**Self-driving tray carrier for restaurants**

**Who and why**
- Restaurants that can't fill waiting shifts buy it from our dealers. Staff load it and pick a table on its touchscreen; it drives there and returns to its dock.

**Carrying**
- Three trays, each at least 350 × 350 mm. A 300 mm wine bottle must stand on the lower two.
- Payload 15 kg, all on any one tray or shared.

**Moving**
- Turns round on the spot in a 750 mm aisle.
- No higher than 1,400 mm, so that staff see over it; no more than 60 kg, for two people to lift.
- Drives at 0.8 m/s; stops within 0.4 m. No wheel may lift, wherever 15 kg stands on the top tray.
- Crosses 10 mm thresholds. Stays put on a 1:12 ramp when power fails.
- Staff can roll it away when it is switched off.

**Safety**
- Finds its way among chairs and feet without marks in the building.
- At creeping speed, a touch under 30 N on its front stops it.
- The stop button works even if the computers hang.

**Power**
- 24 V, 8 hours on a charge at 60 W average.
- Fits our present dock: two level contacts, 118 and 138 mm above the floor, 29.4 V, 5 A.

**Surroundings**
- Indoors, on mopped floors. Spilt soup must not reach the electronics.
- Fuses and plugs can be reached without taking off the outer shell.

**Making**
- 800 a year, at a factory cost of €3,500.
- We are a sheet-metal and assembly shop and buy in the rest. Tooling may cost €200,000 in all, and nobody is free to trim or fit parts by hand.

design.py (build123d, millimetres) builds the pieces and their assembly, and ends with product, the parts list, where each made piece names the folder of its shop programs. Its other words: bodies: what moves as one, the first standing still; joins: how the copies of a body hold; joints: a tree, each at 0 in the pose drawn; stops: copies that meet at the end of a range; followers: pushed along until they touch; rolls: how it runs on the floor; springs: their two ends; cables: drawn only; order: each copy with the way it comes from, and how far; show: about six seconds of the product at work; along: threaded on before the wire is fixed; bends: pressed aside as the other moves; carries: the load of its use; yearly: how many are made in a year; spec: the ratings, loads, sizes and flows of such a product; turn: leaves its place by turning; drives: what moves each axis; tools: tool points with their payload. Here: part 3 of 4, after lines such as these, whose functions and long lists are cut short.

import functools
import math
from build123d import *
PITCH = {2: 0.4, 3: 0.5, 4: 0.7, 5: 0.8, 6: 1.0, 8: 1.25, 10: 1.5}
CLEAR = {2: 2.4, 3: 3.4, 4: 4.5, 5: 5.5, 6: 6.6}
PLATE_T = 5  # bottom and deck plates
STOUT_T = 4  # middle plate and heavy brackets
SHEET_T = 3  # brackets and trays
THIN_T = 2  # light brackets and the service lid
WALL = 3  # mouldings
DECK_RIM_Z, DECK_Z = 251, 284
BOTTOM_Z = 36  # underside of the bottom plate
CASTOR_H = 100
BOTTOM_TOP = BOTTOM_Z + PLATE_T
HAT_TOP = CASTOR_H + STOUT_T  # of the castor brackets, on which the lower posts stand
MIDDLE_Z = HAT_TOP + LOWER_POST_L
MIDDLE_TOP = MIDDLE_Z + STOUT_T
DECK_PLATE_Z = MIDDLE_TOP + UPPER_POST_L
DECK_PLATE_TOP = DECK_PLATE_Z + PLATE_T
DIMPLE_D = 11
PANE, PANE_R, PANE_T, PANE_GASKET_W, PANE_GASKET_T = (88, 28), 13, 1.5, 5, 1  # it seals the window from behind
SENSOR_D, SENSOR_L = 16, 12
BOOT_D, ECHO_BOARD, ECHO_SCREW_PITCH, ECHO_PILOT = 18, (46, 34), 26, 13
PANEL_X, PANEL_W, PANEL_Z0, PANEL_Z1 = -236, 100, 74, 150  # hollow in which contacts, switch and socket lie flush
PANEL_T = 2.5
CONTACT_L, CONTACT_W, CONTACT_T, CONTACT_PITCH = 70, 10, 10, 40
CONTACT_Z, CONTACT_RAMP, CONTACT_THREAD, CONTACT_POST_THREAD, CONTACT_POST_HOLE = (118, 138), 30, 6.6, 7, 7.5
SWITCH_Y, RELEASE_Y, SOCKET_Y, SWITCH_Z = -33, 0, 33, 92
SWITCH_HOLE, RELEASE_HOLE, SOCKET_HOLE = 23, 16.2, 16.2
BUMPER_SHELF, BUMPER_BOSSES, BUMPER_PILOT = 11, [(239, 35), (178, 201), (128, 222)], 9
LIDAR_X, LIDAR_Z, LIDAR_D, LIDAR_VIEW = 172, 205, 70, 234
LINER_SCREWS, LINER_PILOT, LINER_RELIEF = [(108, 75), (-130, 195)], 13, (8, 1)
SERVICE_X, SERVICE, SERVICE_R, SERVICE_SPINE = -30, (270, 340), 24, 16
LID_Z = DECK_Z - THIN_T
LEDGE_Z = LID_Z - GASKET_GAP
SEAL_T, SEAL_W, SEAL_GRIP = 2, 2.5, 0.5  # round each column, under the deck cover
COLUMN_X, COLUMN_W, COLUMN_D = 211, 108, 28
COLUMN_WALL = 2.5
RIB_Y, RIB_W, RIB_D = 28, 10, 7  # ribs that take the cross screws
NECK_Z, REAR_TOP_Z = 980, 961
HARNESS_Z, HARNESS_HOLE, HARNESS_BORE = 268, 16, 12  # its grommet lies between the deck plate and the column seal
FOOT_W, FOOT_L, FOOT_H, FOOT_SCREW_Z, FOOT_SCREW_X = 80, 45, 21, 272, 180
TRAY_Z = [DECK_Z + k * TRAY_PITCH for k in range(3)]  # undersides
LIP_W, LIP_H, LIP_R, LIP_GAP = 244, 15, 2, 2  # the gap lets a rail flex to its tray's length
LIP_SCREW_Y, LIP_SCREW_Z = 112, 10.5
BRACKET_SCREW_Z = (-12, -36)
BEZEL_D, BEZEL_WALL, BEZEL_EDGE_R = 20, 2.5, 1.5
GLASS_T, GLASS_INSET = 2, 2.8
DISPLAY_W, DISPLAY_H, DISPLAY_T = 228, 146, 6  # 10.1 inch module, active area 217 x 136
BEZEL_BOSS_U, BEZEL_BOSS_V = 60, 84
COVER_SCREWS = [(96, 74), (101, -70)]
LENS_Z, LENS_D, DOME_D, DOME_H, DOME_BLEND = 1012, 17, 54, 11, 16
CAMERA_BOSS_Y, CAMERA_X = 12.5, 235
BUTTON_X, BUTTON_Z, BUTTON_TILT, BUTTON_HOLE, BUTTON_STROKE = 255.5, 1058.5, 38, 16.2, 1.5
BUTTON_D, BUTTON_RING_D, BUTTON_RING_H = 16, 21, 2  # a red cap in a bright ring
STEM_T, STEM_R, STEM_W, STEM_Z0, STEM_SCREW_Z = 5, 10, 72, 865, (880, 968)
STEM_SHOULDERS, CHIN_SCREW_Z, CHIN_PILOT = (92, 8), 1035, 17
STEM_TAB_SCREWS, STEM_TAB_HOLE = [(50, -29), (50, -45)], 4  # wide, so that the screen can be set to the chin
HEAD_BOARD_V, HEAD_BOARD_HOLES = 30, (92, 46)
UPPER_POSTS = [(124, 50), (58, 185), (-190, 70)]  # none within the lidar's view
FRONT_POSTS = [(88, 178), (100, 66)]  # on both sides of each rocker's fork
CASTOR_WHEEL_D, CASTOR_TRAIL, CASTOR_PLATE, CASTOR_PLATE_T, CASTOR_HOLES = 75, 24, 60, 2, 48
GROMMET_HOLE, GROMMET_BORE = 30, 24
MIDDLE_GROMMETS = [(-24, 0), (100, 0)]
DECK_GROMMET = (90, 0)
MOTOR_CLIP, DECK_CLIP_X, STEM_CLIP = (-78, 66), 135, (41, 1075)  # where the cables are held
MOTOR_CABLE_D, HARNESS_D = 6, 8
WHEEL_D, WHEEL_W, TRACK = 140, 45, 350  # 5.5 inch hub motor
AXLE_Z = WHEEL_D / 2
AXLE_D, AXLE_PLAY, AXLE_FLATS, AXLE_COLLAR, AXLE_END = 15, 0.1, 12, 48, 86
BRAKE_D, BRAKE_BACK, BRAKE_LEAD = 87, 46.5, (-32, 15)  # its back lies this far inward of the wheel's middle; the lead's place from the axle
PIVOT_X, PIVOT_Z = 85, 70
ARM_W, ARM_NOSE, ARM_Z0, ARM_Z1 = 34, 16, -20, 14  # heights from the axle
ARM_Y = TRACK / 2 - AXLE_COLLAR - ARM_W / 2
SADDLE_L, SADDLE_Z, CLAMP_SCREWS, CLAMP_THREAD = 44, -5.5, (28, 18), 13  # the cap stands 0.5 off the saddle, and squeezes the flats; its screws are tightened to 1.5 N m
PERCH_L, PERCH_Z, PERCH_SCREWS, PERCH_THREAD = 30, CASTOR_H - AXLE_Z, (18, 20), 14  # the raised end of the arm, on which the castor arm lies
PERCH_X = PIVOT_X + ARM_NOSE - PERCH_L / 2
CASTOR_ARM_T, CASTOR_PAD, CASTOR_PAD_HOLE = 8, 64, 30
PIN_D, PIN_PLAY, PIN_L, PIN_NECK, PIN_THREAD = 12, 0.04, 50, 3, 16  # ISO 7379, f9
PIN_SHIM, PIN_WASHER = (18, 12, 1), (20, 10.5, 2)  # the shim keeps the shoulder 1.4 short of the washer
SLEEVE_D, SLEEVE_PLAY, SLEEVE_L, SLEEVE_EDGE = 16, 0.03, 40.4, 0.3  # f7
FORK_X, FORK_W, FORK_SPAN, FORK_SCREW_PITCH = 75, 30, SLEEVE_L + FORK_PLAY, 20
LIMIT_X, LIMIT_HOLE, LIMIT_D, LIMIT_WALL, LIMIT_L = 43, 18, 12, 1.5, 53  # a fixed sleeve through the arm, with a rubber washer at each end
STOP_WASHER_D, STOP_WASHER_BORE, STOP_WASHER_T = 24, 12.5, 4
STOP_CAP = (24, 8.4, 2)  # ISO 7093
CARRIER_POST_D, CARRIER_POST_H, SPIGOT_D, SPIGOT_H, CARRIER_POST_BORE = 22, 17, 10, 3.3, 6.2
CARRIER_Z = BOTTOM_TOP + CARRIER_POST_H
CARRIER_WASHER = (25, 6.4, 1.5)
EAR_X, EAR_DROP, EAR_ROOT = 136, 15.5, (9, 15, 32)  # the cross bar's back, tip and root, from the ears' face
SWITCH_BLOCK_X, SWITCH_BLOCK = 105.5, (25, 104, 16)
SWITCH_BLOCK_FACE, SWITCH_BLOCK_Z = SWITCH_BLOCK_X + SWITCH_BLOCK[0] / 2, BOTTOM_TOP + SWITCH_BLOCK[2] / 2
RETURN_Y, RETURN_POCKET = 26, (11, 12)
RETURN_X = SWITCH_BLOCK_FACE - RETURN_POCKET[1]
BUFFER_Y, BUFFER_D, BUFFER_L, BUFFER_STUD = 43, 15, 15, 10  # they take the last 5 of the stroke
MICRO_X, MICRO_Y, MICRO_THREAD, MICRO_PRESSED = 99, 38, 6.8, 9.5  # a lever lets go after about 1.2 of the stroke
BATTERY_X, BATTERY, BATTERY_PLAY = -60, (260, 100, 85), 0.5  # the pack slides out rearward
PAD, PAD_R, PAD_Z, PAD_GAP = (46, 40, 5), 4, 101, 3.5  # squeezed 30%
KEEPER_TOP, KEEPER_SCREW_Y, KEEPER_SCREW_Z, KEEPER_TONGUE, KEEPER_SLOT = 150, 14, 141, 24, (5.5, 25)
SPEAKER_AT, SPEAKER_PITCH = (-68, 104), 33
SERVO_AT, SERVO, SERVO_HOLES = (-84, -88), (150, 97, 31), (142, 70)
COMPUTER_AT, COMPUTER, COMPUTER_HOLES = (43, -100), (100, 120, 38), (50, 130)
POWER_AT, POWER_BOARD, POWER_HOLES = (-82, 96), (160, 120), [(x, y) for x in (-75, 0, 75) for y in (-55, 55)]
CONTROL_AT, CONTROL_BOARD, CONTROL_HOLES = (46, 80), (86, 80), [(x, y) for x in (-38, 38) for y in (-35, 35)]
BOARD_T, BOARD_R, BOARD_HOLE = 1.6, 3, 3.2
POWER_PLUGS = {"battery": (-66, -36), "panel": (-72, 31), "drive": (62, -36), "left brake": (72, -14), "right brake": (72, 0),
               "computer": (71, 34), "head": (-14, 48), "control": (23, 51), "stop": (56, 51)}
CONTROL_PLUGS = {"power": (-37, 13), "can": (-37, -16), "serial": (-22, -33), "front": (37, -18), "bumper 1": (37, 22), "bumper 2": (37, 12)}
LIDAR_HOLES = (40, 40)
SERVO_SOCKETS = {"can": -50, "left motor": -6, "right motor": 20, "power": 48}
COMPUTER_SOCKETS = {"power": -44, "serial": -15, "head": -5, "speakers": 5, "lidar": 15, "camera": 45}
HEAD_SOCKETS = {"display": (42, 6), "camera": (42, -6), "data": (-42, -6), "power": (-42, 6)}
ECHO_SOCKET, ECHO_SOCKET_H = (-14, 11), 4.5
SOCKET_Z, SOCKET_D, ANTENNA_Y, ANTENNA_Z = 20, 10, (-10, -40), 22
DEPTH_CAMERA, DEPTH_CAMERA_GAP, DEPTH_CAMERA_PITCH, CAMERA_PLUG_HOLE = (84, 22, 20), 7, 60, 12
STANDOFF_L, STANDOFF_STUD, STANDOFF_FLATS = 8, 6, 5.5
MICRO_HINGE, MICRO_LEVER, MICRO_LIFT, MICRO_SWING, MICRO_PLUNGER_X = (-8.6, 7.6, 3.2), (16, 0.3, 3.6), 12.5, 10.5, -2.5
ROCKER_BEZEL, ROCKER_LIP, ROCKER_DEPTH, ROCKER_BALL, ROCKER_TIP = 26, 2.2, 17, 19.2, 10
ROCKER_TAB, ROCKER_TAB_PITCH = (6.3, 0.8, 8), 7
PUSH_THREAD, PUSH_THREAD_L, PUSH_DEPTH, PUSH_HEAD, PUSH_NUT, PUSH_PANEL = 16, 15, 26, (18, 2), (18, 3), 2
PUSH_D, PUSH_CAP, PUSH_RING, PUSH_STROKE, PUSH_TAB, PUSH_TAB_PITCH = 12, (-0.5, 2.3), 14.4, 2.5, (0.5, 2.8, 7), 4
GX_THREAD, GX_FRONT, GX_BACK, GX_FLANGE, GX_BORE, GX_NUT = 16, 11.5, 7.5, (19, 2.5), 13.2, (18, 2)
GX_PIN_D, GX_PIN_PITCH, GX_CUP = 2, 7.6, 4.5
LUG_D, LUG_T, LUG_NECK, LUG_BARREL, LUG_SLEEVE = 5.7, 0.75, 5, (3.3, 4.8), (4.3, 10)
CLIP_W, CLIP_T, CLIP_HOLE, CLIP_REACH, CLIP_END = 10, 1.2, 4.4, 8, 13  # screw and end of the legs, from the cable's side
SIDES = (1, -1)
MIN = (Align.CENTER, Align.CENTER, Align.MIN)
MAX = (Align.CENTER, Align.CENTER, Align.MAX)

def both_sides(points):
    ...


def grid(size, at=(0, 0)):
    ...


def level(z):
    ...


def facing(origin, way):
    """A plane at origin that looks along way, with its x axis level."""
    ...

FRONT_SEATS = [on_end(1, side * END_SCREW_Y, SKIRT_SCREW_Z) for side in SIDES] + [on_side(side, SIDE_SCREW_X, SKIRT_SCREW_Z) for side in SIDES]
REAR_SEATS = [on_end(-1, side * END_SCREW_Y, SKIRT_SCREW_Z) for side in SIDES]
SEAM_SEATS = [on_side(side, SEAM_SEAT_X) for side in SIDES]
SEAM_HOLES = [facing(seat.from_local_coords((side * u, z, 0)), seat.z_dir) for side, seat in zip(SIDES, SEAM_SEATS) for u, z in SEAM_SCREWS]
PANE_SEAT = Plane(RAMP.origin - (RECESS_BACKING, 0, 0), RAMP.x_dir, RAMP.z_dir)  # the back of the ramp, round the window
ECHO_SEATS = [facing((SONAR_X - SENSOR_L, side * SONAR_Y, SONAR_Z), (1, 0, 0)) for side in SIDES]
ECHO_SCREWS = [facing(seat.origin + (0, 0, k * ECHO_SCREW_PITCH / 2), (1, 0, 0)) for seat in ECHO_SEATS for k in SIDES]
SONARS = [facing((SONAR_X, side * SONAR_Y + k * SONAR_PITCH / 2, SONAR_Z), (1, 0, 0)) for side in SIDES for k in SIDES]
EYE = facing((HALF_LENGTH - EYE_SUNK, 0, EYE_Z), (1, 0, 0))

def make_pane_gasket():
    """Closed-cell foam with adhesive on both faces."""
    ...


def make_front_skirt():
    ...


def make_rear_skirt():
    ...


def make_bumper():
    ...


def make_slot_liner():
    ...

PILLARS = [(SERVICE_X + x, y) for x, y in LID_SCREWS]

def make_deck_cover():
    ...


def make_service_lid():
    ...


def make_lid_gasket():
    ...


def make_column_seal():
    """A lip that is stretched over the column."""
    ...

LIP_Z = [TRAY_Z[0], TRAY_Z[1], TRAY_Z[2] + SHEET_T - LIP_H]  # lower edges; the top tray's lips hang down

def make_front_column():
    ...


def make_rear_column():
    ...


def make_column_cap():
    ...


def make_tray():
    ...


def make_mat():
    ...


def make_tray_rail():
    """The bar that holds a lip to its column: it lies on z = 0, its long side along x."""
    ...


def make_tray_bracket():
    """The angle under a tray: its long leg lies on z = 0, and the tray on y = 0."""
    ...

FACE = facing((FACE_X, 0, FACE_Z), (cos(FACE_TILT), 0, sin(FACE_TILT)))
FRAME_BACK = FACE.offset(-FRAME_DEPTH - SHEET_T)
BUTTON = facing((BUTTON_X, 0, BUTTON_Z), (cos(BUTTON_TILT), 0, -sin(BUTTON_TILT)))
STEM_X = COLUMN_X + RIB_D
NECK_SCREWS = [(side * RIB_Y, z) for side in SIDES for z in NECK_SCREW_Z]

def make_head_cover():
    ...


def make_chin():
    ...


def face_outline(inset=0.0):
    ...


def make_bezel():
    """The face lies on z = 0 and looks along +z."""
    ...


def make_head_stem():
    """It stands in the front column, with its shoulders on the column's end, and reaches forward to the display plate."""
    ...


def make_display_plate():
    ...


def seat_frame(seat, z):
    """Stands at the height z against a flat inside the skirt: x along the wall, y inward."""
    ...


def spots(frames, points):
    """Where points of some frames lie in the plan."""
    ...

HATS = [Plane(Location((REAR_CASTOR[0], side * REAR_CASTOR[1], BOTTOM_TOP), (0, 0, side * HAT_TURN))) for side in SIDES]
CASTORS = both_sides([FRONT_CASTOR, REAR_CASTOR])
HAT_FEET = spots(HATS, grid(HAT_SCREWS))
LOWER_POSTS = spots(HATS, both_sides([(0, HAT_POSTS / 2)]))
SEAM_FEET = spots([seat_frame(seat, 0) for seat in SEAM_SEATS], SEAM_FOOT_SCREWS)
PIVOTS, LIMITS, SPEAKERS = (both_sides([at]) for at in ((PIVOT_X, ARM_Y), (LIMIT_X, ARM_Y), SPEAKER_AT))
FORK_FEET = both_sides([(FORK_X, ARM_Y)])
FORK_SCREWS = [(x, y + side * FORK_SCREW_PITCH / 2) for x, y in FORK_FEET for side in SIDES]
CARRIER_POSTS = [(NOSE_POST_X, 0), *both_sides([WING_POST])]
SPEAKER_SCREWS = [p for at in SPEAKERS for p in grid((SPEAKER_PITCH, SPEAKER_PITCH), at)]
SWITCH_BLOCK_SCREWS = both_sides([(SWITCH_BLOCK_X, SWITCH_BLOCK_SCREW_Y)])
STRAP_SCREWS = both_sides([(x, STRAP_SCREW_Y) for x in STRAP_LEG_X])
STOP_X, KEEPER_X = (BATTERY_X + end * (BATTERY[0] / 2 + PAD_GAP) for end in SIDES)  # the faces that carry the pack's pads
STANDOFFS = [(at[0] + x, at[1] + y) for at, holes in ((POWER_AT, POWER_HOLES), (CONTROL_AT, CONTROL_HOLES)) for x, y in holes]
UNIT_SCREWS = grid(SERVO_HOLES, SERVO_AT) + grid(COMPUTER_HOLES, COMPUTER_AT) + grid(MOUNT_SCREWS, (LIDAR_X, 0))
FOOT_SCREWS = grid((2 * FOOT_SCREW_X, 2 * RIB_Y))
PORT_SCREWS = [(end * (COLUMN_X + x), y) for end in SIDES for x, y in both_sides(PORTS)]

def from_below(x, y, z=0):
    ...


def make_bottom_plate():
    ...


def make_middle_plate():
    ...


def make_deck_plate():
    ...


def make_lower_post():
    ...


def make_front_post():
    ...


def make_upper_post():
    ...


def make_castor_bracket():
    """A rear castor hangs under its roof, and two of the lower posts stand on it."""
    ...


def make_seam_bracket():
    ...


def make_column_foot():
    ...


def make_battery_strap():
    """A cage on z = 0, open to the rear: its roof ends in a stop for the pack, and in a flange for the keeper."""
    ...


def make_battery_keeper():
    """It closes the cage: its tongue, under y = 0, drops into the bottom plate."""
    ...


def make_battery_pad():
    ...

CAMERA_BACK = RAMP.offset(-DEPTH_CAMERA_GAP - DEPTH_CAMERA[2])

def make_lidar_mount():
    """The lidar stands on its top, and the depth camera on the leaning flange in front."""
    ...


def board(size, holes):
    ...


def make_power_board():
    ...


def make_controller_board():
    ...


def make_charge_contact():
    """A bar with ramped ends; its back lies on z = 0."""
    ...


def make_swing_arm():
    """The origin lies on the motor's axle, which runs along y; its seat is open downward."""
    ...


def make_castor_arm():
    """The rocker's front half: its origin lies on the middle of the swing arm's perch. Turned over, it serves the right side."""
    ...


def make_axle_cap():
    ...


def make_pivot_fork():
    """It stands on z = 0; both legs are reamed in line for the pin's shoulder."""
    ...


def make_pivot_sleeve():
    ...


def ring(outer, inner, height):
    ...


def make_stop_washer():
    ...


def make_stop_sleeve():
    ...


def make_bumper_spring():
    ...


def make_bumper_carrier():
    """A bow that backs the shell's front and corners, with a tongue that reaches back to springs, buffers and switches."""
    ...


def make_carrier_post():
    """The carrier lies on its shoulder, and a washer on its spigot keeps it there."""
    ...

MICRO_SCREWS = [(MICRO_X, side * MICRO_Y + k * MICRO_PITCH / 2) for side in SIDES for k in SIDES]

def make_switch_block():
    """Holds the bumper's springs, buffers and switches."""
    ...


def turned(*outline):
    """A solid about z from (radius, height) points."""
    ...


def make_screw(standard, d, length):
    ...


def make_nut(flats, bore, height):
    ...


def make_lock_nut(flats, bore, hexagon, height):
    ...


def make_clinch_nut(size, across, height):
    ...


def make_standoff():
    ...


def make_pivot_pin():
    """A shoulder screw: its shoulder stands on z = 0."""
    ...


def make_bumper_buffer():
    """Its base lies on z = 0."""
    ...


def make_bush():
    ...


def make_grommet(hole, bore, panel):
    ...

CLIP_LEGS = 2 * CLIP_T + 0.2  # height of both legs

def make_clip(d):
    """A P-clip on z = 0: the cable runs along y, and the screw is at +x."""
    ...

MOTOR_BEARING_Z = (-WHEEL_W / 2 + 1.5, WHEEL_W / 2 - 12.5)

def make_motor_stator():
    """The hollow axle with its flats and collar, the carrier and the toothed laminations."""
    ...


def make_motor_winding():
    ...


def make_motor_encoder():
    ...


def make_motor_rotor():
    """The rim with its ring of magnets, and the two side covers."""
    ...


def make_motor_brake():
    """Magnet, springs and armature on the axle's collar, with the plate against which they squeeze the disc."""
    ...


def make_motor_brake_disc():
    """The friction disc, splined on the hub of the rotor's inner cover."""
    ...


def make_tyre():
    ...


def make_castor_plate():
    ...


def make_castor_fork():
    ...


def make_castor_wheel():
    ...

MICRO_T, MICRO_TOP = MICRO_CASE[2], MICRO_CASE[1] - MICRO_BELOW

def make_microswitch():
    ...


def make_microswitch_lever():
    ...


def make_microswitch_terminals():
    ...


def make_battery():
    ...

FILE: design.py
def make_speaker():
    """It faces down, with its flange on z = 0."""
    with BuildPart() as speaker:
        with BuildSketch():
            RectangleRounded(40, 40, 3)
            with GridLocations(SPEAKER_PITCH, SPEAKER_PITCH, 2, 2):
                Circle(3.2 / 2, mode=Mode.SUBTRACT)
        extrude(amount=2)
        add(turned((0, 2), (18, 2), (12, 10), (15, 10), (15, 20), (0, 20)))
        Cone(16.5, 6, 6, align=MIN, mode=Mode.SUBTRACT)
    return speaker.part


def finned_unit(size, flange, holes):
    """A case with a flange for four M4 screws and fins on its top."""
    with BuildPart() as unit:
        with BuildSketch():
            RectangleRounded(*flange, 3)
            with GridLocations(*holes, 2, 2):
                Circle(CLEAR[4] / 2, mode=Mode.SUBTRACT)
        extrude(amount=THIN_T)
        Box(*size, align=MIN)
        with Locations((0, 0, size[2])):
            with GridLocations(8, 0, int(size[0] // 8) - 1, 1):
                Box(5, size[1], 6, align=MAX, mode=Mode.SUBTRACT)
    return unit.part


def make_servo_drive():
    with BuildPart() as drive:
        add(finned_unit((SERVO[0] - 18, *SERVO[1:]), SERVO[:2], SERVO_HOLES))
        with Locations(*[(x, (SERVO[1] + SOCKET_D) / 2, SOCKET_Z) for x in SERVO_SOCKETS.values()]):
            Box(20, SOCKET_D, 12, align=MAX)
    return drive.part


def make_computer():
    with BuildPart() as computer:
        add(finned_unit(COMPUTER, (COMPUTER[0], COMPUTER[1] + 20), COMPUTER_HOLES))
        with Locations(*[(x, (COMPUTER[1] + SOCKET_D) / 2, SOCKET_Z) for x in COMPUTER_SOCKETS.values()]):
            Box(9, SOCKET_D, 12, align=MAX)
        with Locations(*[facing((COMPUTER[0] / 2, y, ANTENNA_Z), (1, 0, 0)) for y in ANTENNA_Y]):
            Cylinder(3, 6, align=MIN)
    return computer.part


def make_antenna():
    return turned((3, 0), (4.5, 0), (4.5, 12), (3.5, 52), (2.5, 54), (0, 54), (0, 7), (3, 7))


def make_lidar_base():
    with BuildPart() as base:
        add(turned((0, 0), (LIDAR_D / 2, 0), (LIDAR_D / 2, 19), (LIDAR_D / 2 - 1, 20), (10, 20), (10, 30), (0, 30)))
        with Locations(*[from_below(x, y) for x, y in grid(LIDAR_HOLES)]):
            Hole(3 / 2, 6)
    return base.part


def make_lidar_head():
    with BuildPart() as head:
        add(turned((10.05, 20.05), (32, 20.05), (32, 39), (29, 42), (0, 42), (0, 30.05), (10.05, 30.05)))
        with Locations(*[facing((32, side * 9, 31), (1, 0, 0)) for side in SIDES]):  # the laser's and the receiver's lens
            Hole(5, 5)
    return head.part


def make_depth_camera():
    """Its back lies on z = 0."""
    with BuildPart() as camera:
        with BuildSketch():
            RectangleRounded(*DEPTH_CAMERA[:2], 8)
        extrude(amount=DEPTH_CAMERA[2])
        with Locations(*[(u, 0, DEPTH_CAMERA[2]) for u in (-25, -8, 8, 25)]):
            Hole(3.5, 0.6)
        with Locations(*[from_below(side * DEPTH_CAMERA_PITCH / 2, 0) for side in SIDES]):
            Hole(3 / 2, 6)
    return camera.part


def make_camera_pane():
    with BuildPart() as pane:
        with BuildSketch():
            RectangleRounded(*PANE, PANE_R)
        extrude(amount=PANE_T)
    return pane.part


def make_round_sensor():
    """Its face lies on z = 0."""
    r = SENSOR_D / 2
    return turned((0, -SENSOR_L), (r, -SENSOR_L), (r, 0), (r - 1.5, 0), (r - 1.5, -0.4), (0, -0.4))


def make_echo_board():
    """It drives one transducer and listens with the other; their backs lie on z = 0."""
    with BuildPart() as module:
        with BuildSketch():
            RectangleRounded(*ECHO_BOARD, 2)
            with GridLocations(0, ECHO_SCREW_PITCH, 1, 2):
                Circle(CLEAR[2] / 2, mode=Mode.SUBTRACT)
        extrude(amount=-BOARD_T)
        with Locations((0, 0, -BOARD_T)):
            with GridLocations(14, 0, 3, 1):  # burst driver, amplifier and comparator
                Box(9, 4, 1.6, align=MAX)
            with Locations(ECHO_SOCKET):
                Box(10, 6, ECHO_SOCKET_H, align=MAX)
    return module.part


def make_main_switch():
    """The panel's front lies on z = 0."""
    r = SWITCH_HOLE / 2 - 0.15
    with BuildPart() as switch:
        Cylinder(ROCKER_BEZEL / 2, ROCKER_LIP, align=MIN)
        fillet(switch.edges().group_by(Axis.Z)[-1], ROCKER_LIP / 2)
        Cylinder(r, ROCKER_DEPTH, align=MAX)
        with BuildSketch(Plane.XZ):  # sprung wings, whose slope grips the hole's back edge
            for side in SIDES:
                wing = (r - 1, 1 - ROCKER_DEPTH), (r - 0.2, 1 - ROCKER_DEPTH), (r + 0.9, -PANEL_T - 0.4), (r + 0.15, -0.8), (r - 1, -0.8)
                Polygon(*[(side * x, z) for x, z in wing][::side], align=None)
        extrude(amount=2.5, both=True)
        Sphere(ROCKER_BALL / 2 + 0.2, mode=Mode.SUBTRACT)
        with Locations(*[(0, side * ROCKER_TAB_PITCH / 2, -ROCKER_DEPTH) for side in SIDES]):
            Box(*ROCKER_TAB, align=MAX)
            with Locations(Location((0, 0, 3 - ROCKER_TAB[2]), (90, 0, 0))):
                Cylinder(1.05, 2, mode=Mode.SUBTRACT)
    return switch.part


def make_rocker():
    r, dip = ROCKER_BALL / 2, ROCKER_LIP - 0.2
    with BuildPart() as rocker:
        with Locations(Location((0, 0, 0), (ROCKER_TIP, 0, 0))):
            Sphere(r)
            with Locations((0, 0, -r / 2)):
                Box(2 * r, 2 * r, r, align=MAX, mode=Mode.SUBTRACT)
            for side, align in ((1, Align.MIN), (-1, Align.MAX)):
                with Locations(Location((0, 0, dip), (side * ROCKER_TIP, 0, 0))):
                    Box(3 * r, 3 * r, 2 * r, align=(Align.CENTER, align, Align.MIN), mode=Mode.SUBTRACT)
    return rocker.part


def make_release_button_body():
    """The panel's front lies on z = 0."""
    r, (across, top), well = PUSH_THREAD / 2, PUSH_HEAD, PUSH_CAP[0] - PUSH_STROKE - 0.1
    with BuildPart() as body:
        add(turned((0, -PUSH_DEPTH), (r - 1, -PUSH_DEPTH), (r - 1, -PUSH_THREAD_L), (r, -PUSH_THREAD_L), (r, 0), (across / 2, 0), (across / 2, top - 0.8), (across / 2 - 0.8, top),
                   (PUSH_RING / 2, top), (PUSH_RING / 2, top - 0.25), (PUSH_D / 2 + 0.1, top - 0.25), (PUSH_D / 2 + 0.1, well), (0, well)))
        with Locations(*[(i * PUSH_TAB_PITCH, j * PUSH_TAB_PITCH, -PUSH_DEPTH) for i, j in ((-1, 0), (0, 0), (1, 0), (0, -1), (0, 1))]):
            Box(*PUSH_TAB, align=MAX)
    return body.part


def make_release_button():
    r, (low, top) = PUSH_D / 2, PUSH_CAP
    return turned((0, low), (r, low), (r, top - 0.25), (r - 0.25, top), (0, top))


def make_release_button_nut():
    """It stands where a panel of the usual thickness would put it."""
    flats, thick = PUSH_NUT
    with BuildPart() as nut:
        with Locations((0, 0, -PUSH_PANEL - thick)):
            add(make_nut(flats, PUSH_THREAD + 0.08, thick))
    return nut.part


# The charge socket's flange lies behind the panel, under z = 0.
GX_PINS = [(side * GX_PIN_PITCH / 2, 0) for side in SIDES]


def make_charge_socket():
    r, (flange, thick) = GX_THREAD / 2, GX_FLANGE
    with BuildPart() as shell:
        add(turned((GX_BORE / 2, -GX_BACK), (r, -GX_BACK), (r, -thick), (flange / 2, -thick), (flange / 2, 0), (r, 0), (r, GX_FRONT - 0.4), (r - 0.4, GX_FRONT), (GX_BORE / 2, GX_FRONT)))
        with Locations((0, GX_BORE / 2)):  # for the plug's key
            Box(2.2, 1.2, GX_FRONT, align=MIN, mode=Mode.SUBTRACT)
    return shell.part


def make_charge_socket_insert():
    with BuildPart() as insert:
        with BuildSketch(level(-GX_BACK)):
            Circle(GX_BORE / 2)
            with Locations(*GX_PINS):
                Circle(GX_PIN_D / 2, mode=Mode.SUBTRACT)
        extrude(amount=GX_BACK + 1)
    return insert.part


def make_charge_socket_pins():
    r, back, front = GX_PIN_D / 2, -GX_BACK - GX_CUP, GX_FRONT - 2
    with BuildPart() as pins:
        with Locations(*GX_PINS):
            add(turned((0, back + 4), (0.64, back + 4), (0.64, back), (r, back), (r, front - 0.4), (r - 0.4, front), (0, front)))
    return pins.part


def make_charge_socket_nut():
    """It stands where a panel of its own thickness would put it."""
    flats, thick = GX_NUT
    with BuildPart() as nut:
        with Locations((0, 0, thick)):
            add(make_nut(flats, GX_THREAD + 0.08, thick))
    return nut.part


def make_ring_terminal():
    """The wire leaves along +x."""
    d, length = LUG_BARREL
    with BuildPart() as terminal:
        with BuildSketch():
            Circle(LUG_D / 2)
            Rectangle(LUG_NECK - 0.2, 0.85 * d, align=(Align.MIN, Align.CENTER))
            Circle(BOARD_HOLE / 2, mode=Mode.SUBTRACT)
        extrude(amount=LUG_T)
        with Locations(facing((LUG_NECK - 0.8, 0, d / 2), (1, 0, 0))):
            add(ring(d, d - 2 * LUG_T, length))
    return terminal.part


def make_ring_terminal_sleeve():
    with BuildPart() as sleeve:
        with Locations(facing((LUG_NECK, 0, LUG_BARREL[0] / 2), (1, 0, 0))):
            add(ring(LUG_SLEEVE[0], LUG_BARREL[0] + 0.06, LUG_SLEEVE[1]))
    return sleeve.part


def make_touch_glass():
    with BuildPart() as glass:
        extrude(face_outline(GLASS_INSET), amount=-GLASS_T)
    return glass.part


def make_display():
    with BuildPart() as display:
        with BuildSketch(level(-GLASS_T)):
            RectangleRounded(DISPLAY_W, DISPLAY_H, 4)
        extrude(amount=-DISPLAY_T)
    return display.part


def make_head_computer():
    with BuildPart() as computer:
        add(board((HEAD_BOARD_HOLES[0] + 8, HEAD_BOARD_HOLES[1] + 8), grid(HEAD_BOARD_HOLES)))
        with Locations((0, 0, BOARD_T)):
            Box(30, 30, 6, align=MIN)  # heat sink
            with Locations(*HEAD_SOCKETS.values()):
                Box(10, 10, 5, align=MIN)
    return computer.part


def make_neck_camera():
    """The front of its board lies on z = 0."""
    reach = COLUMN_X + COLUMN_D + DOME_H - CAMERA_X
    with BuildPart() as camera:
        with BuildSketch():
            RectangleRounded(2 * CAMERA_BOSS_Y + 7, 22, 2)
            with GridLocations(2 * CAMERA_BOSS_Y, 0, 2, 1):
                Circle(CLEAR[2] / 2, mode=Mode.SUBTRACT)
        extrude(amount=-BOARD_T)
        r = LENS_D / 2 - 0.2
        add(turned((0, 0), (r, 0), (r, reach), (r - 2, reach), (3, reach - 1.5), (0, reach - 1)))
    return camera.part


def make_stop_button_body():
    r, top = BUTTON_RING_D / 2, BUTTON_RING_H
    with BuildPart() as body:
        add(turned((0, -22), (8, -22), (8, 0), (r, 0), (r, top - 1), (r - 1, top), (5.05, top), (5.05, -6 - BUTTON_STROKE), (0, -6 - BUTTON_STROKE)))
        with Locations(*[(x, y, -22) for x, y in grid((8, 6))]):
            Box(0.5, 2.8, 4, align=MAX)
    return body.part


def make_stop_button_head():
    r, z = BUTTON_D / 2, BUTTON_RING_H + BUTTON_STROKE
    return turned((0, -6), (5, -6), (5, z), (r, z), (r, z + 2), (r - 1.5, z + 3), (0, z + 3.4))


# ---------------------------------------------------------------- places

BOARD_Z = MIDDLE_TOP + STANDOFF_L
CAP_Z = AXLE_Z - AXLE_FLATS / 2
MOTORS = [Plane((0, side * TRACK / 2, AXLE_Z), (1, 0, 0), (0, side, 0)).location for side in SIDES]
FORK_OUTSIDE = FORK_SPAN / 2 + PLATE_T
PIN_HEADS, PIN_NUTS = ([facing((x, y + end * side * FORK_OUTSIDE, PIVOT_Z), (0, end * side, 0)).location for (x, y), side in zip(PIVOTS, SIDES)] for end in SIDES)
LIMIT_TOP = BOTTOM_TOP + LIMIT_L
CASTOR_ARM_TOP = CASTOR_H + CASTOR_ARM_T
CASTOR_SEATS = [Plane((x, y, CASTOR_H)) for x, y in CASTORS[:2]] + [frame.offset(CASTOR_H - BOTTOM_TOP) for frame in HATS]
MICROS = [Location((MICRO_X, side * MICRO_Y, BOTTOM_TOP + SWITCH_BLOCK[2]), (0, 0, 90)) for side in SIDES]
HELD_DOWN = Location(MICRO_HINGE, (0, 0, -MICRO_PRESSED)) * Pos(MICRO_HINGE).inverse()  # a lever, under the striker bar
HEAD_BOARD = FRAME_BACK.location * Pos(0, HEAD_BOARD_V) * Rot(0, 180, 0)
CASTOR_SCREWS = spots(CASTOR_SEATS, grid((CASTOR_HOLES, CASTOR_HOLES)))
LIP_SCREWS = [facing((x, y, z), (x, 0, 0)) for z in (LIP_Z[0] + LIP_SCREW_Z, LIP_Z[1] + LIP_SCREW_Z, LIP_Z[2] + LIP_H - LIP_SCREW_Z) for x, y in grid((2 * COLUMN_X, 2 * LIP_SCREW_Y))]
MOTOR_CLIPS = [Location((MOTOR_CLIP[0], side * MOTOR_CLIP[1], BOTTOM_TOP), (0, 0, side * 90)) for side in SIDES]
HARNESS_CLIPS = [Location((DECK_CLIP_X, 0, DECK_PLATE_TOP), (0, 0, 90)), Plane((STEM_X + STEM_T, *STEM_CLIP), (0, -1, 0), (1, 0, 0)).location]
CLIP_SCREWS = [place * Pos(d / 2 + CLIP_REACH, 0, CLIP_LEGS) for d, places in ((MOTOR_CABLE_D, MOTOR_CLIPS), (HARNESS_D, HARNESS_CLIPS)) for place in places]
SOCKET = facing((PANEL_X + PANEL_T, SOCKET_Y, SWITCH_Z), (-1, 0, 0)).location
SINK = (DIMPLE_D - 2.24 * 4) / 2  # how deep a skirt screw lies in its dimple


def inside_column(end, z, y=0, out=0.0):
    """On the face that a column turns to the trays."""
    return facing((end * (COLUMN_X - out), y, z), (-end, 0, 0)).location


def across_x(x, y, z, way):
    """On a face that looks ahead (1) or astern (-1)."""
    return facing((x, y, z), (way, 0, 0)).location


def outside_panel(y, z):
    return facing((PANEL_X, y, z), (-1, 0, 0)).location


def inside_panel(y, z, out=0.0):
    return facing((PANEL_X + PANEL_T + out, y, z), (1, 0, 0)).location


def behind(plane, u, v, depth=0.0):
    """On the back of a plane."""
    return plane.location * Pos(u, v, -depth) * Rot(0, 180, 0)


if __name__ == "__main__":
    tray, mat, rail, tray_bracket, column_foot = make_tray(), make_mat(), make_tray_rail(), make_tray_bracket(), make_column_foot()
    lower_post, front_post, upper_post, castor_bracket, seam_bracket = make_lower_post(), make_front_post(), make_upper_post(), make_castor_bracket(), make_seam_bracket()
    castor_plate, castor_fork, castor_wheel = make_castor_plate(), make_castor_fork(), make_castor_wheel()
    castor_nut, keeper_nut = make_clinch_nut(6, 11, 4), make_clinch_nut(4, 7.9, 2)
    swing_arm, castor_arm, axle_cap, pivot_fork, bush = make_swing_arm(), make_castor_arm(), make_axle_cap(), make_pivot_fork(), make_bush()
    pivot_sleeve, pivot_pin, pivot_shim, pivot_washer, pivot_nut = make_pivot_sleeve(), make_pivot_pin(), ring(*PIN_SHIM), ring(*PIN_WASHER), make_lock_nut(16, 10, 8.4, 11.4)
    stop_sleeve, stop_washer, stop_cap, brake, brake_disc = make_stop_sleeve(), make_stop_washer(), ring(*STOP_CAP), make_motor_brake(), make_motor_brake_disc()
    stator, winding, encoder, rotor, tyre = make_motor_stator(), make_motor_winding(), make_motor_encoder(), make_motor_rotor(), make_tyre()
    inner_ring, outer_ring = ring(20.4, AXLE_D, 9), ring(32, 20.5, 9)  # 6002
    bumper_spring, buffer, carrier_post, carrier_washer = make_bumper_spring(), make_bumper_buffer(), make_carrier_post(), ring(*CARRIER_WASHER)
    echo_board, boot, column_seal = make_echo_board(), ring(BOOT_D, SENSOR_D, SENSOR_L), make_column_seal()
    microswitch, lever, tabs = make_microswitch(), make_microswitch_lever(), make_microswitch_terminals()
    pad, speaker, standoff, antenna, grommet = make_battery_pad(), make_speaker(), make_standoff(), make_antenna(), make_grommet(GROMMET_HOLE, GROMMET_BORE, STOUT_T)
    sensor, contact, terminal, sleeve = make_round_sensor(), make_charge_contact(), make_ring_terminal(), make_ring_terminal_sleeve()
    motor_clip, harness_clip, clip_washer, neck_washer, spacer = make_clip(MOTOR_CABLE_D), make_clip(HARNESS_D), ring(9, 4.3, 0.8), ring(7, 3.2, 0.5), ring(6, 3.2, LIP_GAP)
    cap_screw, button_screw, sunk_screw, tapping_screw = (functools.partial(make_screw, standard) for standard in ("ISO4762", "ISO7380", "ISO10642", "TAPPING"))

    assembly = Compound(children=[
        Pos(0, 0, BOTTOM_Z) * make_bottom_plate(),  # Bottom plate-1
        *[Pos(x, y, HAT_TOP) * lower_post for x, y in LOWER_POSTS],  # Lower post
        *[Pos(x, y, BOTTOM_TOP) * front_post for x, y in both_sides(FRONT_POSTS)],  # Front post
        *[from_below(x, y, z) * button_screw(6, 16) for z, posts in ((CASTOR_H, LOWER_POSTS), (BOTTOM_Z, both_sides(FRONT_POSTS))) for x, y in posts],  # Bottom screw
        Pos(0, 0, MIDDLE_Z) * make_middle_plate(),  # Middle plate-1
        *[Pos(x, y, MIDDLE_TOP) * cap_screw(6, 12) for x, y in LOWER_POSTS + both_sides(FRONT_POSTS)],  # Lower post screw
        *[Pos(x, y, MIDDLE_TOP) * upper_post for x, y in both_sides(UPPER_POSTS)],  # Upper post
        *[from_below(x, y, MIDDLE_Z) * cap_screw(6, 12) for x, y in both_sides(UPPER_POSTS)],  # Upper post screw
        Pos(0, 0, DECK_PLATE_Z) * make_deck_plate(),  # Deck plate-1
        *[Pos(x, y, DECK_PLATE_TOP) * cap_screw(6, 16) for x, y in both_sides(UPPER_POSTS)],  # Deck plate screw
        *[Pos(x, y, MIDDLE_Z) * grommet for x, y in MIDDLE_GROMMETS],  # Grommet
        Pos(*DECK_GROMMET, DECK_PLATE_Z) * make_grommet(GROMMET_HOLE, GROMMET_BORE, PLATE_T),  # Deck grommet-1
        inside_column(1, HARNESS_Z, out=-COLUMN_WALL) * make_grommet(HARNESS_HOLE, HARNESS_BORE, COLUMN_WALL),  # Column grommet-1
        *[place * motor_clip for place in MOTOR_CLIPS],  # Motor cable clip
        *[place * harness_clip for place in HARNESS_CLIPS],  # Harness clip
        *[place * clip_washer for place in CLIP_SCREWS],  # Clip washer
        *[place * Pos(0, 0, 0.8) * button_screw(4, 8) for place in CLIP_SCREWS],  # Clip screw

        *[frame.location * castor_bracket for frame in HATS],  # Castor bracket
        *[Pos(x, y, BOTTOM_TOP + STOUT_T) * button_screw(5, 10) for x, y in HAT_FEET],  # Castor bracket screw
        *[seat.location * castor_plate for seat in CASTOR_SEATS],  # Castor plate
        *[Pos(x, y, CASTOR_H) * castor_fork for x, y in CASTORS],  # Castor fork
        *[Pos(x, y, CASTOR_H) * castor_wheel for x, y in CASTORS],  # Castor wheel
        *[Pos(x, y, HAT_TOP) * castor_nut for x, y in CASTOR_SCREWS[8:]],  # Castor nut
        *[from_below(x, y, CASTOR_H - CASTOR_PLATE_T) * button_screw(6, 12) for x, y in CASTOR_SCREWS],  # Castor screw

        *[Pos(x, y, BOTTOM_TOP) * pivot_fork for x, y in FORK_FEET],  # Pivot fork
        *[from_below(x, y, BOTTOM_Z) * sunk_screw(6, 10) for x, y in FORK_SCREWS],  # Fork screw
        *[place * Pos(0, 0, -FORK_OUTSIDE - SLEEVE_L / 2) * pivot_sleeve for place in PIN_HEADS],  # Pivot sleeve
        *[place * pivot_shim for place in PIN_HEADS],  # Pivot shim
        *[place * Pos(0, 0, PIN_SHIM[2] - PIN_L) * pivot_pin for place in PIN_HEADS],  # Pivot pin
        *[place * pivot_washer for place in PIN_NUTS],  # Pivot washer
        *[place * Pos(0, 0, PIN_WASHER[2]) * pivot_nut for place in PIN_NUTS],  # Pivot nut
        *[Pos(0, side * ARM_Y, AXLE_Z) * swing_arm for side in SIDES],  # Swing arm
        *[facing((x, y + side * ARM_W / 2, PIVOT_Z), (0, side, 0)).location * bush for x, y in PIVOTS for side in SIDES],  # Pivot bush
        *[Pos(0, side * ARM_Y, CAP_Z - PLATE_T) * axle_cap for side in SIDES],  # Axle cap
        *[from_below(x, y, CAP_Z - PLATE_T) * cap_screw(5, 16) for side in SIDES for x, y in grid(CLAMP_SCREWS, (0, side * ARM_Y))],  # Axle cap screw
        *[place * castor_arm for place in (Pos(PERCH_X, ARM_Y, CASTOR_H), from_below(PERCH_X, -ARM_Y, CASTOR_ARM_TOP))],  # Castor arm
        *[Pos(x, y, CASTOR_ARM_TOP) * cap_screw(6, 20) for side in SIDES for x, y in grid(PERCH_SCREWS, (PERCH_X, side * ARM_Y))],  # Castor arm screw
        *[Pos(x, y, BOTTOM_TOP) * stop_sleeve for x, y in LIMITS],  # Stop sleeve
        *[Pos(x, y, z) * stop_washer for z in (BOTTOM_TOP, LIMIT_TOP - STOP_WASHER_T) for x, y in LIMITS],  # Stop washer
        *[Pos(x, y, LIMIT_TOP) * stop_cap for x, y in LIMITS],  # Stop cap
        *[Pos(x, y, LIMIT_TOP + STOP_CAP[2]) * cap_screw(8, 60) for x, y in LIMITS],  # Stop screw
        *[place * stator for place in MOTORS],  # Motor stator
        *[place * winding for place in MOTORS],  # Motor winding
        *[place * encoder for place in MOTORS],  # Motor encoder
        *[place * Pos(0, 0, z) * inner_ring for place in MOTORS for z in MOTOR_BEARING_Z],  # Motor bearing inner ring
        *[place * Pos(0, 0, z) * outer_ring for place in MOTORS for z in MOTOR_BEARING_Z],  # Motor bearing outer ring
        *[place * rotor for place in MOTORS],  # Motor rotor
        *[place * brake for place in MOTORS],  # Motor brake
        *[place * brake_disc for place in MOTORS],  # Motor brake disc
        *[place * tyre for place in MOTORS],  # Tyre

        Pos(0, 0, CARRIER_Z) * make_bumper_carrier(),  # Bumper carrier-1
        *[Pos(x, y, BOTTOM_TOP) * carrier_post for x, y in CARRIER_POSTS],  # Carrier post
        *[Pos(x, y, CARRIER_Z + SPIGOT_H) * carrier_washer for x, y in CARRIER_POSTS],  # Carrier washer
        *[Pos(x, y, CARRIER_Z + SPIGOT_H + CARRIER_WASHER[2]) * button_screw(6, 30) for x, y in CARRIER_POSTS],  # Carrier screw
        *[across_x(EAR_X, side * RETURN_Y, SWITCH_BLOCK_Z, -1) * cap_screw(4, 5) for side in SIDES],  # Spring peg
        *[across_x(RETURN_X, side * RETURN_Y, SWITCH_BLOCK_Z, 1) * bumper_spring for side in SIDES],  # Bumper spring
        *[across_x(SWITCH_BLOCK_FACE, side * BUFFER_Y, SWITCH_BLOCK_Z, 1) * buffer for side in SIDES],  # Bumper buffer
        Pos(SWITCH_BLOCK_X, 0, BOTTOM_TOP) * make_switch_block(),  # Switch block-1
        *[from_below(x, y, BOTTOM_Z) * button_screw(4, 12) for x, y in SWITCH_BLOCK_SCREWS],  # Switch block screw
        *[place * microswitch for place in MICROS],  # Bumper switch
        *[place * HELD_DOWN * lever for place in MICROS],  # Bumper switch lever
        *[place * tabs for place in MICROS],  # Bumper switch terminals

        *[Pos(x, y, BOTTOM_TOP + SWITCH_BLOCK[2] + MICRO_T) * cap_screw(2, 12) for x, y in MICRO_SCREWS],  # Bumper switch screw
        Pos(0, 0, 0) * make_bumper(),  # Bumper-1
        *[from_below(x, y, CARRIER_Z) * tapping_screw(2.9, 9.5) for x, y in both_sides(BUMPER_BOSSES)],  # Bumper screw

        Pos(BATTERY_X, 0, BOTTOM_TOP) * make_battery(),  # Battery-1
        Pos(0, 0, BOTTOM_TOP) * make_battery_strap(),  # Battery strap-1
        *[Pos(x, y, BOTTOM_TOP + THIN_T) * button_screw(4, 6) for x, y in STRAP_SCREWS],  # Strap screw
        across_x(KEEPER_X, 0, BOTTOM_TOP, -1) * make_battery_keeper(),  # Battery keeper-1
        *[across_x(KEEPER_X + THIN_T, side * KEEPER_SCREW_Y, KEEPER_SCREW_Z, 1) * keeper_nut for side in SIDES],  # Keeper nut
        *[across_x(KEEPER_X - SHEET_T, side * KEEPER_SCREW_Y, KEEPER_SCREW_Z, -1) * button_screw(4, 10) for side in SIDES],  # Keeper screw
        *[across_x(x, 0, PAD_Z, way) * pad for x, way in ((STOP_X, -1), (KEEPER_X, 1))],  # Battery pad
        *[Pos(x, y, BOTTOM_TOP) * speaker for x, y in SPEAKERS],  # Speaker
        *[Pos(x, y, BOTTOM_TOP + 2) * cap_screw(3, 6) for x, y in SPEAKER_SCREWS],  # Speaker screw
        Pos(*SERVO_AT, MIDDLE_TOP) * make_servo_drive(),  # Servo drive-1
        Pos(*COMPUTER_AT, MIDDLE_TOP) * make_computer(),  # Navigation computer-1
        *[facing((COMPUTER_AT[0] + COMPUTER[0] / 2, COMPUTER_AT[1] + y, MIDDLE_TOP + ANTENNA_Z), (1, 0, 0)).location * antenna for y in ANTENNA_Y],  # Antenna
        *[Pos(x, y, MIDDLE_TOP + THIN_T) * button_screw(4, 6) for x, y in UNIT_SCREWS],  # Unit screw
        *[Pos(x, y, MIDDLE_TOP) * standoff for x, y in STANDOFFS],  # Standoff
        Pos(*POWER_AT, BOARD_Z) * make_power_board(),  # Power board-1
        Pos(*CONTROL_AT, BOARD_Z) * make_controller_board(),  # Controller board-1
        *[Pos(x, y, BOARD_Z + BOARD_T) * button_screw(3, 6) for x, y in STANDOFFS],  # Board screw
        Pos(0, 0, 0) * make_lidar_mount(),  # Lidar mount-1
        Pos(LIDAR_X, 0, LIDAR_Z) * make_lidar_base(),  # Lidar base-1
        Pos(LIDAR_X, 0, LIDAR_Z) * make_lidar_head(),  # Lidar head-1
        *[from_below(x, y, LIDAR_Z - THIN_T) * button_screw(3, 6) for x, y in grid(LIDAR_HOLES, (LIDAR_X, 0))],  # Lidar screw
        CAMERA_BACK.location * make_depth_camera(),  # Depth camera-1
        *[behind(CAMERA_BACK, side * DEPTH_CAMERA_PITCH / 2, 0, THIN_T) * button_screw(3, 6) for side in SIDES],  # Depth camera screw

        *[seat_frame(seat, BOTTOM_TOP).location * seam_bracket for seat in SEAM_SEATS],  # Seam bracket
        *[Pos(x, y, BOTTOM_TOP + STOUT_T) * button_screw(5, 10) for x, y in SEAM_FEET],  # Seam bracket screw
        Pos(0, 0, 0) * make_front_skirt(),  # Front skirt-1
        Pos(0, 0, 0) * make_rear_skirt(),  # Rear skirt-1
        *[seat.offset(-SINK).location * sunk_screw(4, 8) for seat in FRONT_SEATS + REAR_SEATS + SEAM_HOLES],  # Skirt screw
        *[seat.location * sensor for seat in SONARS],  # Ultrasonic transducer
        *[seat.offset(-SENSOR_L).location * boot for seat in SONARS],  # Transducer boot
        *[seat.location * echo_board for seat in ECHO_SEATS],  # Echo board
        *[behind(seat, 0, 0, BOARD_T) * tapping_screw(2.2, 6.5) for seat in ECHO_SCREWS],  # Echo board screw
        EYE.location * sensor,  # Range sensor-1
        behind(PANE_SEAT, 0, 0) * make_pane_gasket(),  # Pane gasket-1
        behind(PANE_SEAT, 0, 0, PANE_GASKET_T) * make_camera_pane(),  # Camera pane-1
        *[outside_panel(0, z) * contact for z in CONTACT_Z],  # Charge contact
        *[inside_panel(side * CONTACT_PITCH / 2, z) * button_screw(4, 8) for z in CONTACT_Z for side in SIDES],  # Contact screw
        *[inside_panel(0, z, -PANEL_T) * standoff for z in CONTACT_Z],  # Contact post
        *[inside_panel(0, z, STANDOFF_L - PANEL_T) * Rot(0, 0, 180) * terminal for z in CONTACT_Z],  # Ring terminal
        *[inside_panel(0, z, STANDOFF_L - PANEL_T) * Rot(0, 0, 180) * sleeve for z in CONTACT_Z],  # Ring terminal sleeve
        *[inside_panel(0, z, STANDOFF_L - PANEL_T + LUG_T) * button_screw(3, 6) for z in CONTACT_Z],  # Terminal screw
        outside_panel(SWITCH_Y, SWITCH_Z) * make_main_switch(),  # Main switch-1
        outside_panel(SWITCH_Y, SWITCH_Z) * make_rocker(),  # Main switch rocker-1
        outside_panel(RELEASE_Y, SWITCH_Z) * make_release_button_body(),  # Release button body-1
        outside_panel(RELEASE_Y, SWITCH_Z) * make_release_button(),  # Release button-1
        outside_panel(RELEASE_Y, SWITCH_Z) * Pos(0, 0, PUSH_PANEL - PANEL_T) * make_release_button_nut(),  # Release button nut-1
        SOCKET * make_charge_socket(),  # Charge socket-1
        SOCKET * make_charge_socket_insert(),  # Charge socket insert-1
        SOCKET * make_charge_socket_pins(),  # Charge socket pins-1
        SOCKET * Pos(0, 0, PANEL_T - GX_NUT[1]) * make_charge_socket_nut(),  # Charge socket nut-1
        Pos(0, 0, 0) * make_slot_liner(),  # Slot liner-1
        *[Pos(x, y, DECK_PLATE_TOP) * tapping_screw(3.9, 16) for x, y in both_sides(LINER_SCREWS)],  # Liner screw
        Pos(0, 0, 0) * make_deck_cover(),  # Deck cover-1
        *[Location((end * COLUMN_X, 0, DECK_Z - WALL - SEAL_T), (0, 0, 90 - end * 90)) * column_seal for end in SIDES],  # Column seal
        Pos(SERVICE_X, 0, LEDGE_Z) * make_lid_gasket(),  # Lid gasket-1
        Pos(SERVICE_X, 0, LID_Z) * make_service_lid(),  # Service lid-1
        *[Pos(x, y, DECK_Z) * sunk_screw(3, 30) for x, y in PILLARS],  # Deck cover screw

        Pos(COLUMN_X, 0, DECK_PLATE_TOP) * make_front_column(),  # Front column-1
        Location((-COLUMN_X, 0, DECK_PLATE_TOP), (0, 0, 180)) * make_rear_column(),  # Rear column-1
        Location((-COLUMN_X, 0, REAR_TOP_Z), (0, 0, 180)) * make_column_cap(),  # Column cap-1
        *[from_below(x, y, DECK_PLATE_Z) * sunk_screw(5, 20) for x, y in PORT_SCREWS],  # Column screw
        *[Location((end * COLUMN_X, 0, DECK_PLATE_TOP), (0, 0, end * 90)) * column_foot for end in SIDES],  # Column foot
        *[Pos(x, y, DECK_PLATE_TOP + SHEET_T) * button_screw(5, 8) for x, y in FOOT_SCREWS],  # Foot screw
        *[inside_column(end, FOOT_SCREW_Z, side * RIB_Y, SHEET_T) * button_screw(5, 10) for end in SIDES for side in SIDES],  # Foot cross screw
        *[inside_column(end, z + LIP_H / 2) * Rot(0, 0, turn) * rail for z, turn in zip(LIP_Z, (0, 0, 180)) for end in SIDES],  # Tray rail
        *[inside_column(end, z + LIP_H / 2, side * RIB_Y, SHEET_T) * sunk_screw(4, 8) for z in LIP_Z for end in SIDES for side in SIDES],  # Rail screw
        *[inside_column(end, z) * tray_bracket for z in LIP_Z[1:] for end in SIDES],  # Tray bracket
        *[inside_column(end, z + dz, side * RIB_Y, THIN_T) * cap_screw(4, 8) for z in LIP_Z[1:] for end in SIDES for side in SIDES for dz in BRACKET_SCREW_Z],  # Tray bracket screw
        *[place * tray for place in (Pos(0, 0, TRAY_Z[0]), Pos(0, 0, TRAY_Z[1]), from_below(0, 0, TRAY_Z[2] + SHEET_T))],  # Tray
        *[place.offset(-SHEET_T - LIP_GAP).location * spacer for place in LIP_SCREWS],  # Lip spacer
        *[place.location * button_screw(3, 8) for place in LIP_SCREWS],  # Lip screw
        *[Pos(0, 0, z + SHEET_T) * mat for z in TRAY_Z],  # Mat

        Pos(0, 0, 0) * make_head_stem(),  # Head stem-1
        *[inside_column(1, z, side * RIB_Y) * sunk_screw(4, 12) for z in STEM_SCREW_Z for side in SIDES],  # Stem screw
        FRAME_BACK.location * make_display_plate(),  # Display plate-1
        *[behind(FRAME_BACK, side * u, v, STEM_T) * button_screw(3, 8) for u, v in STEM_TAB_SCREWS for side in SIDES],  # Display plate screw
        FACE.location * make_bezel(),  # Bezel-1
        *[behind(FRAME_BACK, u, v) * tapping_screw(2.9, 9.5) for u, v in grid((2 * BEZEL_BOSS_U, 2 * BEZEL_BOSS_V))],  # Bezel screw
        FACE.location * make_touch_glass(),  # Touch glass-1
        FACE.location * make_display(),  # Display-1
        *[HEAD_BOARD * Pos(x, y) * standoff for x, y in grid(HEAD_BOARD_HOLES)],  # Head standoff
        HEAD_BOARD * Pos(0, 0, STANDOFF_L) * make_head_computer(),  # Head computer-1
        *[HEAD_BOARD * Pos(x, y, STANDOFF_L + BOARD_T) * button_screw(3, 6) for x, y in grid(HEAD_BOARD_HOLES)],  # Head computer screw
        Pos(0, 0, 0) * make_chin(),  # Chin-1
        across_x(STEM_X, 0, CHIN_SCREW_Z, -1) * tapping_screw(2.9, 13),  # Chin screw-1
        facing((CAMERA_X, 0, LENS_Z), (1, 0, 0)).location * make_neck_camera(),  # Neck camera-1
        *[facing((CAMERA_X - BOARD_T, side * CAMERA_BOSS_Y, LENS_Z), (-1, 0, 0)).location * tapping_screw(2.2, 6.5) for side in SIDES],  # Neck camera screw
        BUTTON.location * make_stop_button_body(),  # Stop button body-1
        BUTTON.location * make_stop_button_head(),  # Stop button-1
        behind(BUTTON, 0, 0, WALL) * make_nut(19, 16, 3),  # Stop button nut-1
        Pos(0, 0, 0) * make_head_cover(),  # Head cover-1
        *[behind(FRAME_BACK, side * u, v, BEZEL_WALL) * button_screw(3, 6) for u, v in COVER_SCREWS for side in SIDES],  # Head cover screw
        *[facing((STEM_X - WALL, y, z), (-1, 0, 0)).location * neck_washer for y, z in NECK_SCREWS],  # Neck washer
        *[facing((STEM_X - WALL - 0.5, y, z), (-1, 0, 0)).location * tapping_screw(2.9, 19) for y, z in NECK_SCREWS],  # Neck screw
    ])


# ---------------------------------------------------------------- cables

def cable(d, finish, *corners, moving=None):
    """A cable along straight runs through corners, each rounded; moving: the body that carries its first bend."""
    points = [Vector(p) for p in corners]
    ways = [(b - a).normalized() for a, b in zip(points, points[1:])]
    halves = [0, *(math.tan(math.radians(a.get_angle(b)) / 2) for a, b in zip(ways, ways[1:])), 0]
    room = [((b - a).length - 0.5) / (p + q) for a, b, p, q in zip(points, points[1:], halves, halves[1:])]
    through = [(points[0], ways[0])]
    for k in range(1, len(points) - 1):
        a, b, radius = ways[k - 1], ways[k], min(room[k - 1], room[k], 4 * d)
        crown = (b - a).normalized() * radius * (math.hypot(1, halves[k]) - 1)
        through += [(points[k] - a * radius * halves[k], a), (points[k] + crown, (a + b).normalized()), (points[k] + b * radius * halves[k], b)]
    through.append((points[-1], ways[-1]))
    return {"d": d, "finish": finish, "through": [[moving if moving and k < 4 else "frame", [round(v, 2) for v in p], [round(v, 4) for v in way]] for k, (p, way) in enumerate(through)]}


PLUG_Z = BOARD_Z + BOARD_T + 6
AT_POWER = {name: (POWER_AT[0] + x, POWER_AT[1] + y, PLUG_Z) for name, (x, y) in POWER_PLUGS.items()}
AT_CONTROL = {name: (CONTROL_AT[0] + x, CONTROL_AT[1] + y, PLUG_Z) for name, (x, y) in CONTROL_PLUGS.items()}
AT_SERVO = {name: (SERVO_AT[0] + x, SERVO_AT[1] + (SERVO[1] + SOCKET_D) / 2, MIDDLE_TOP + SOCKET_Z) for name, x in SERVO_SOCKETS.items()}
AT_COMPUTER = {name: (COMPUTER_AT[0] + x, COMPUTER_AT[1] + (COMPUTER[1] + SOCKET_D) / 2, MIDDLE_TOP + SOCKET_Z) for name, x in COMPUTER_SOCKETS.items()}


def over(start, z, plug, dx=0.0):
    """Up from start, across at the height z, and down into a plug."""
    return [tuple(start), (start[0], start[1], z), (plug[0] + dx, plug[1], z), (plug[0] + dx, *plug[1:])]


def looped(rise, z, loop, plug, dy):
    """Up through a notch of the middle plate, round a service loop at the height z, and down into a skirt's plug."""
    return [rise, *[(x, y, z) for x, y in (rise[:2], *loop, (plug[0], plug[1] + dy))], (plug[0], plug[1] + dy, plug[2])]


def under(grommet, dx, dy, z):
    return MIDDLE_GROMMETS[grommet][0] + dx, MIDDLE_GROMMETS[grommet][1] + dy, z


def up_the_column(plug, z, lane, lift):
    """From a plug through the deck grommet, a clip and the column to the clip on the stem; lane and lift: its place in the bundle."""
    rise, x, held = DECK_GROMMET[0] - 3 - lift, HARNESS_X - lift, STEM_X + STEM_T + CLIP_T + HARNESS_D / 2 - lift
    low, high = DECK_PLATE_TOP + CLIP_T + HARNESS_D / 2 + lift, HARNESS_Z + lift
    return [plug, (*plug[:2], z), (rise, lane, z), (rise, lane, low), (DECK_CLIP_X + 15, lane, low), (FOOT_SCREW_X, lane, high), (x, lane, high), (x, lane, 320),
            (x, HARNESS_Y + lane, 420), (x + 0.7, HARNESS_Y + lane, NECK_Z + 40), (held, STEM_CLIP[0] + lane, STEM_CLIP[1] - 15), (held, STEM_CLIP[0] + lane, STEM_CLIP[1] + 22)]


def motor_cable(name, side, top):
    """Out of the hollow axle, in an arch that gives the suspension its slack, through its clip, and up to the servo drive."""
    (x, y), low = MOTOR_CLIP, BOTTOM_TOP + CLIP_T + MOTOR_CABLE_D / 2
    way = [(0, AXLE_Y, AXLE_Z), (0, y, AXLE_Z), (-30, y, AXLE_Z + 5), (x + 16, y, low), (x - 28, y, low), (x - 28, y, 138)]
    return cable(MOTOR_CABLE_D, BLACK, *[(a, side * b, c) for a, b, c in way], *over(under(0, -4, side * 5, 138), top, AT_SERVO[f"{name} motor"]), moving=f"{name} carrier")


def brake_cable(name, side, top):
    """Out of the brake's back, round a loop that gives the suspension its slack, and up to the power board."""
    x, y, z = BRAKE_LEAD[0], TRACK / 2 - BRAKE_BACK, AXLE_Z + BRAKE_LEAD[1]
    way = [(x, y, z), (x, y - 14, z), (x - 40, y - 14, z), (x - 40, y - 14, 143)]
    return cable(3, RED, *[(a, side * b, c) for a, b, c in way], *over(under(0, 0, side * 9.5, 143), top, AT_POWER[f"{name} brake"]), moving=f"{name} carrier")


def echo_cable(seat, x, y, z, pin):
    socket = seat.from_local_coords((*ECHO_SOCKET, -BOARD_T - ECHO_SOCKET_H))
    return cable(3, GREY, socket, (202, socket.Y, socket.Z), (202, socket.Y, 148), *looped((x, y, 148), z, FRONT_LOOP, AT_CONTROL["front"], pin))


def to_head_board(name, u):
    x, v = HEAD_SOCKETS[name]
    return [FACE.from_local_coords((a, b, -27)) for a, b in ((u, -30), (u, HEAD_BOARD_V + v), (math.copysign(abs(x) + 5, u), HEAD_BOARD_V + v))]


BLACK, RED, GREY, BLUE = "black rubber", "red plastic", "grey plastic", "blue plastic"
FRONT_LOOP, REAR_LOOP = [(195, 140), (120, 150), (120, 82)], [(-110, -18), (-110, 16), (-170, 16)]
AXLE_Y = TRACK / 2 - AXLE_END
HARNESS_X, HARNESS_Y = 226.4, 38  # past the screw ports, then beside the stem
LUG_X = PANEL_X + STANDOFF_L + LUG_BARREL[0] / 2


# ---------------------------------------------------------------- product

def copies(name, last, first=1):
    return [f"{name}-{k}" for k in range(first, last + 1)]


def made(folder, material, finish, **more):
    return {"folder": folder, "material": material, "finish": finish, **more}


def bought(name, material, finish, grams, **more):
    return {"bought": name, "material": material, "finish": finish, "grams": grams, **more}


def thread(d, start, end, male=False, pitch=None):
    return {"male": male, "d": d, "pitch": pitch or PITCH[d], "from": list(start), "to": list(end)}


def put(names, way=(0, 0, 1), travel=40):
    return {"put": [names] if isinstance(names, str) else names, "from": [round(v, 4) for v in way], "travel": travel}


def group(name, *steps):
    return {"group": name, "steps": list(steps)}


def hinge(name, on, at, axis, **more):
    return {"name": name, "type": "hinge", "on": on, "moves": name, "at": list(at), "axis": list(axis), **more}


def slide(name, at, axis, travel, **more):
    return {"name": name, "type": "slide", "on": "frame", "moves": name, "at": list(at), "axis": list(axis), "range": travel, **more}
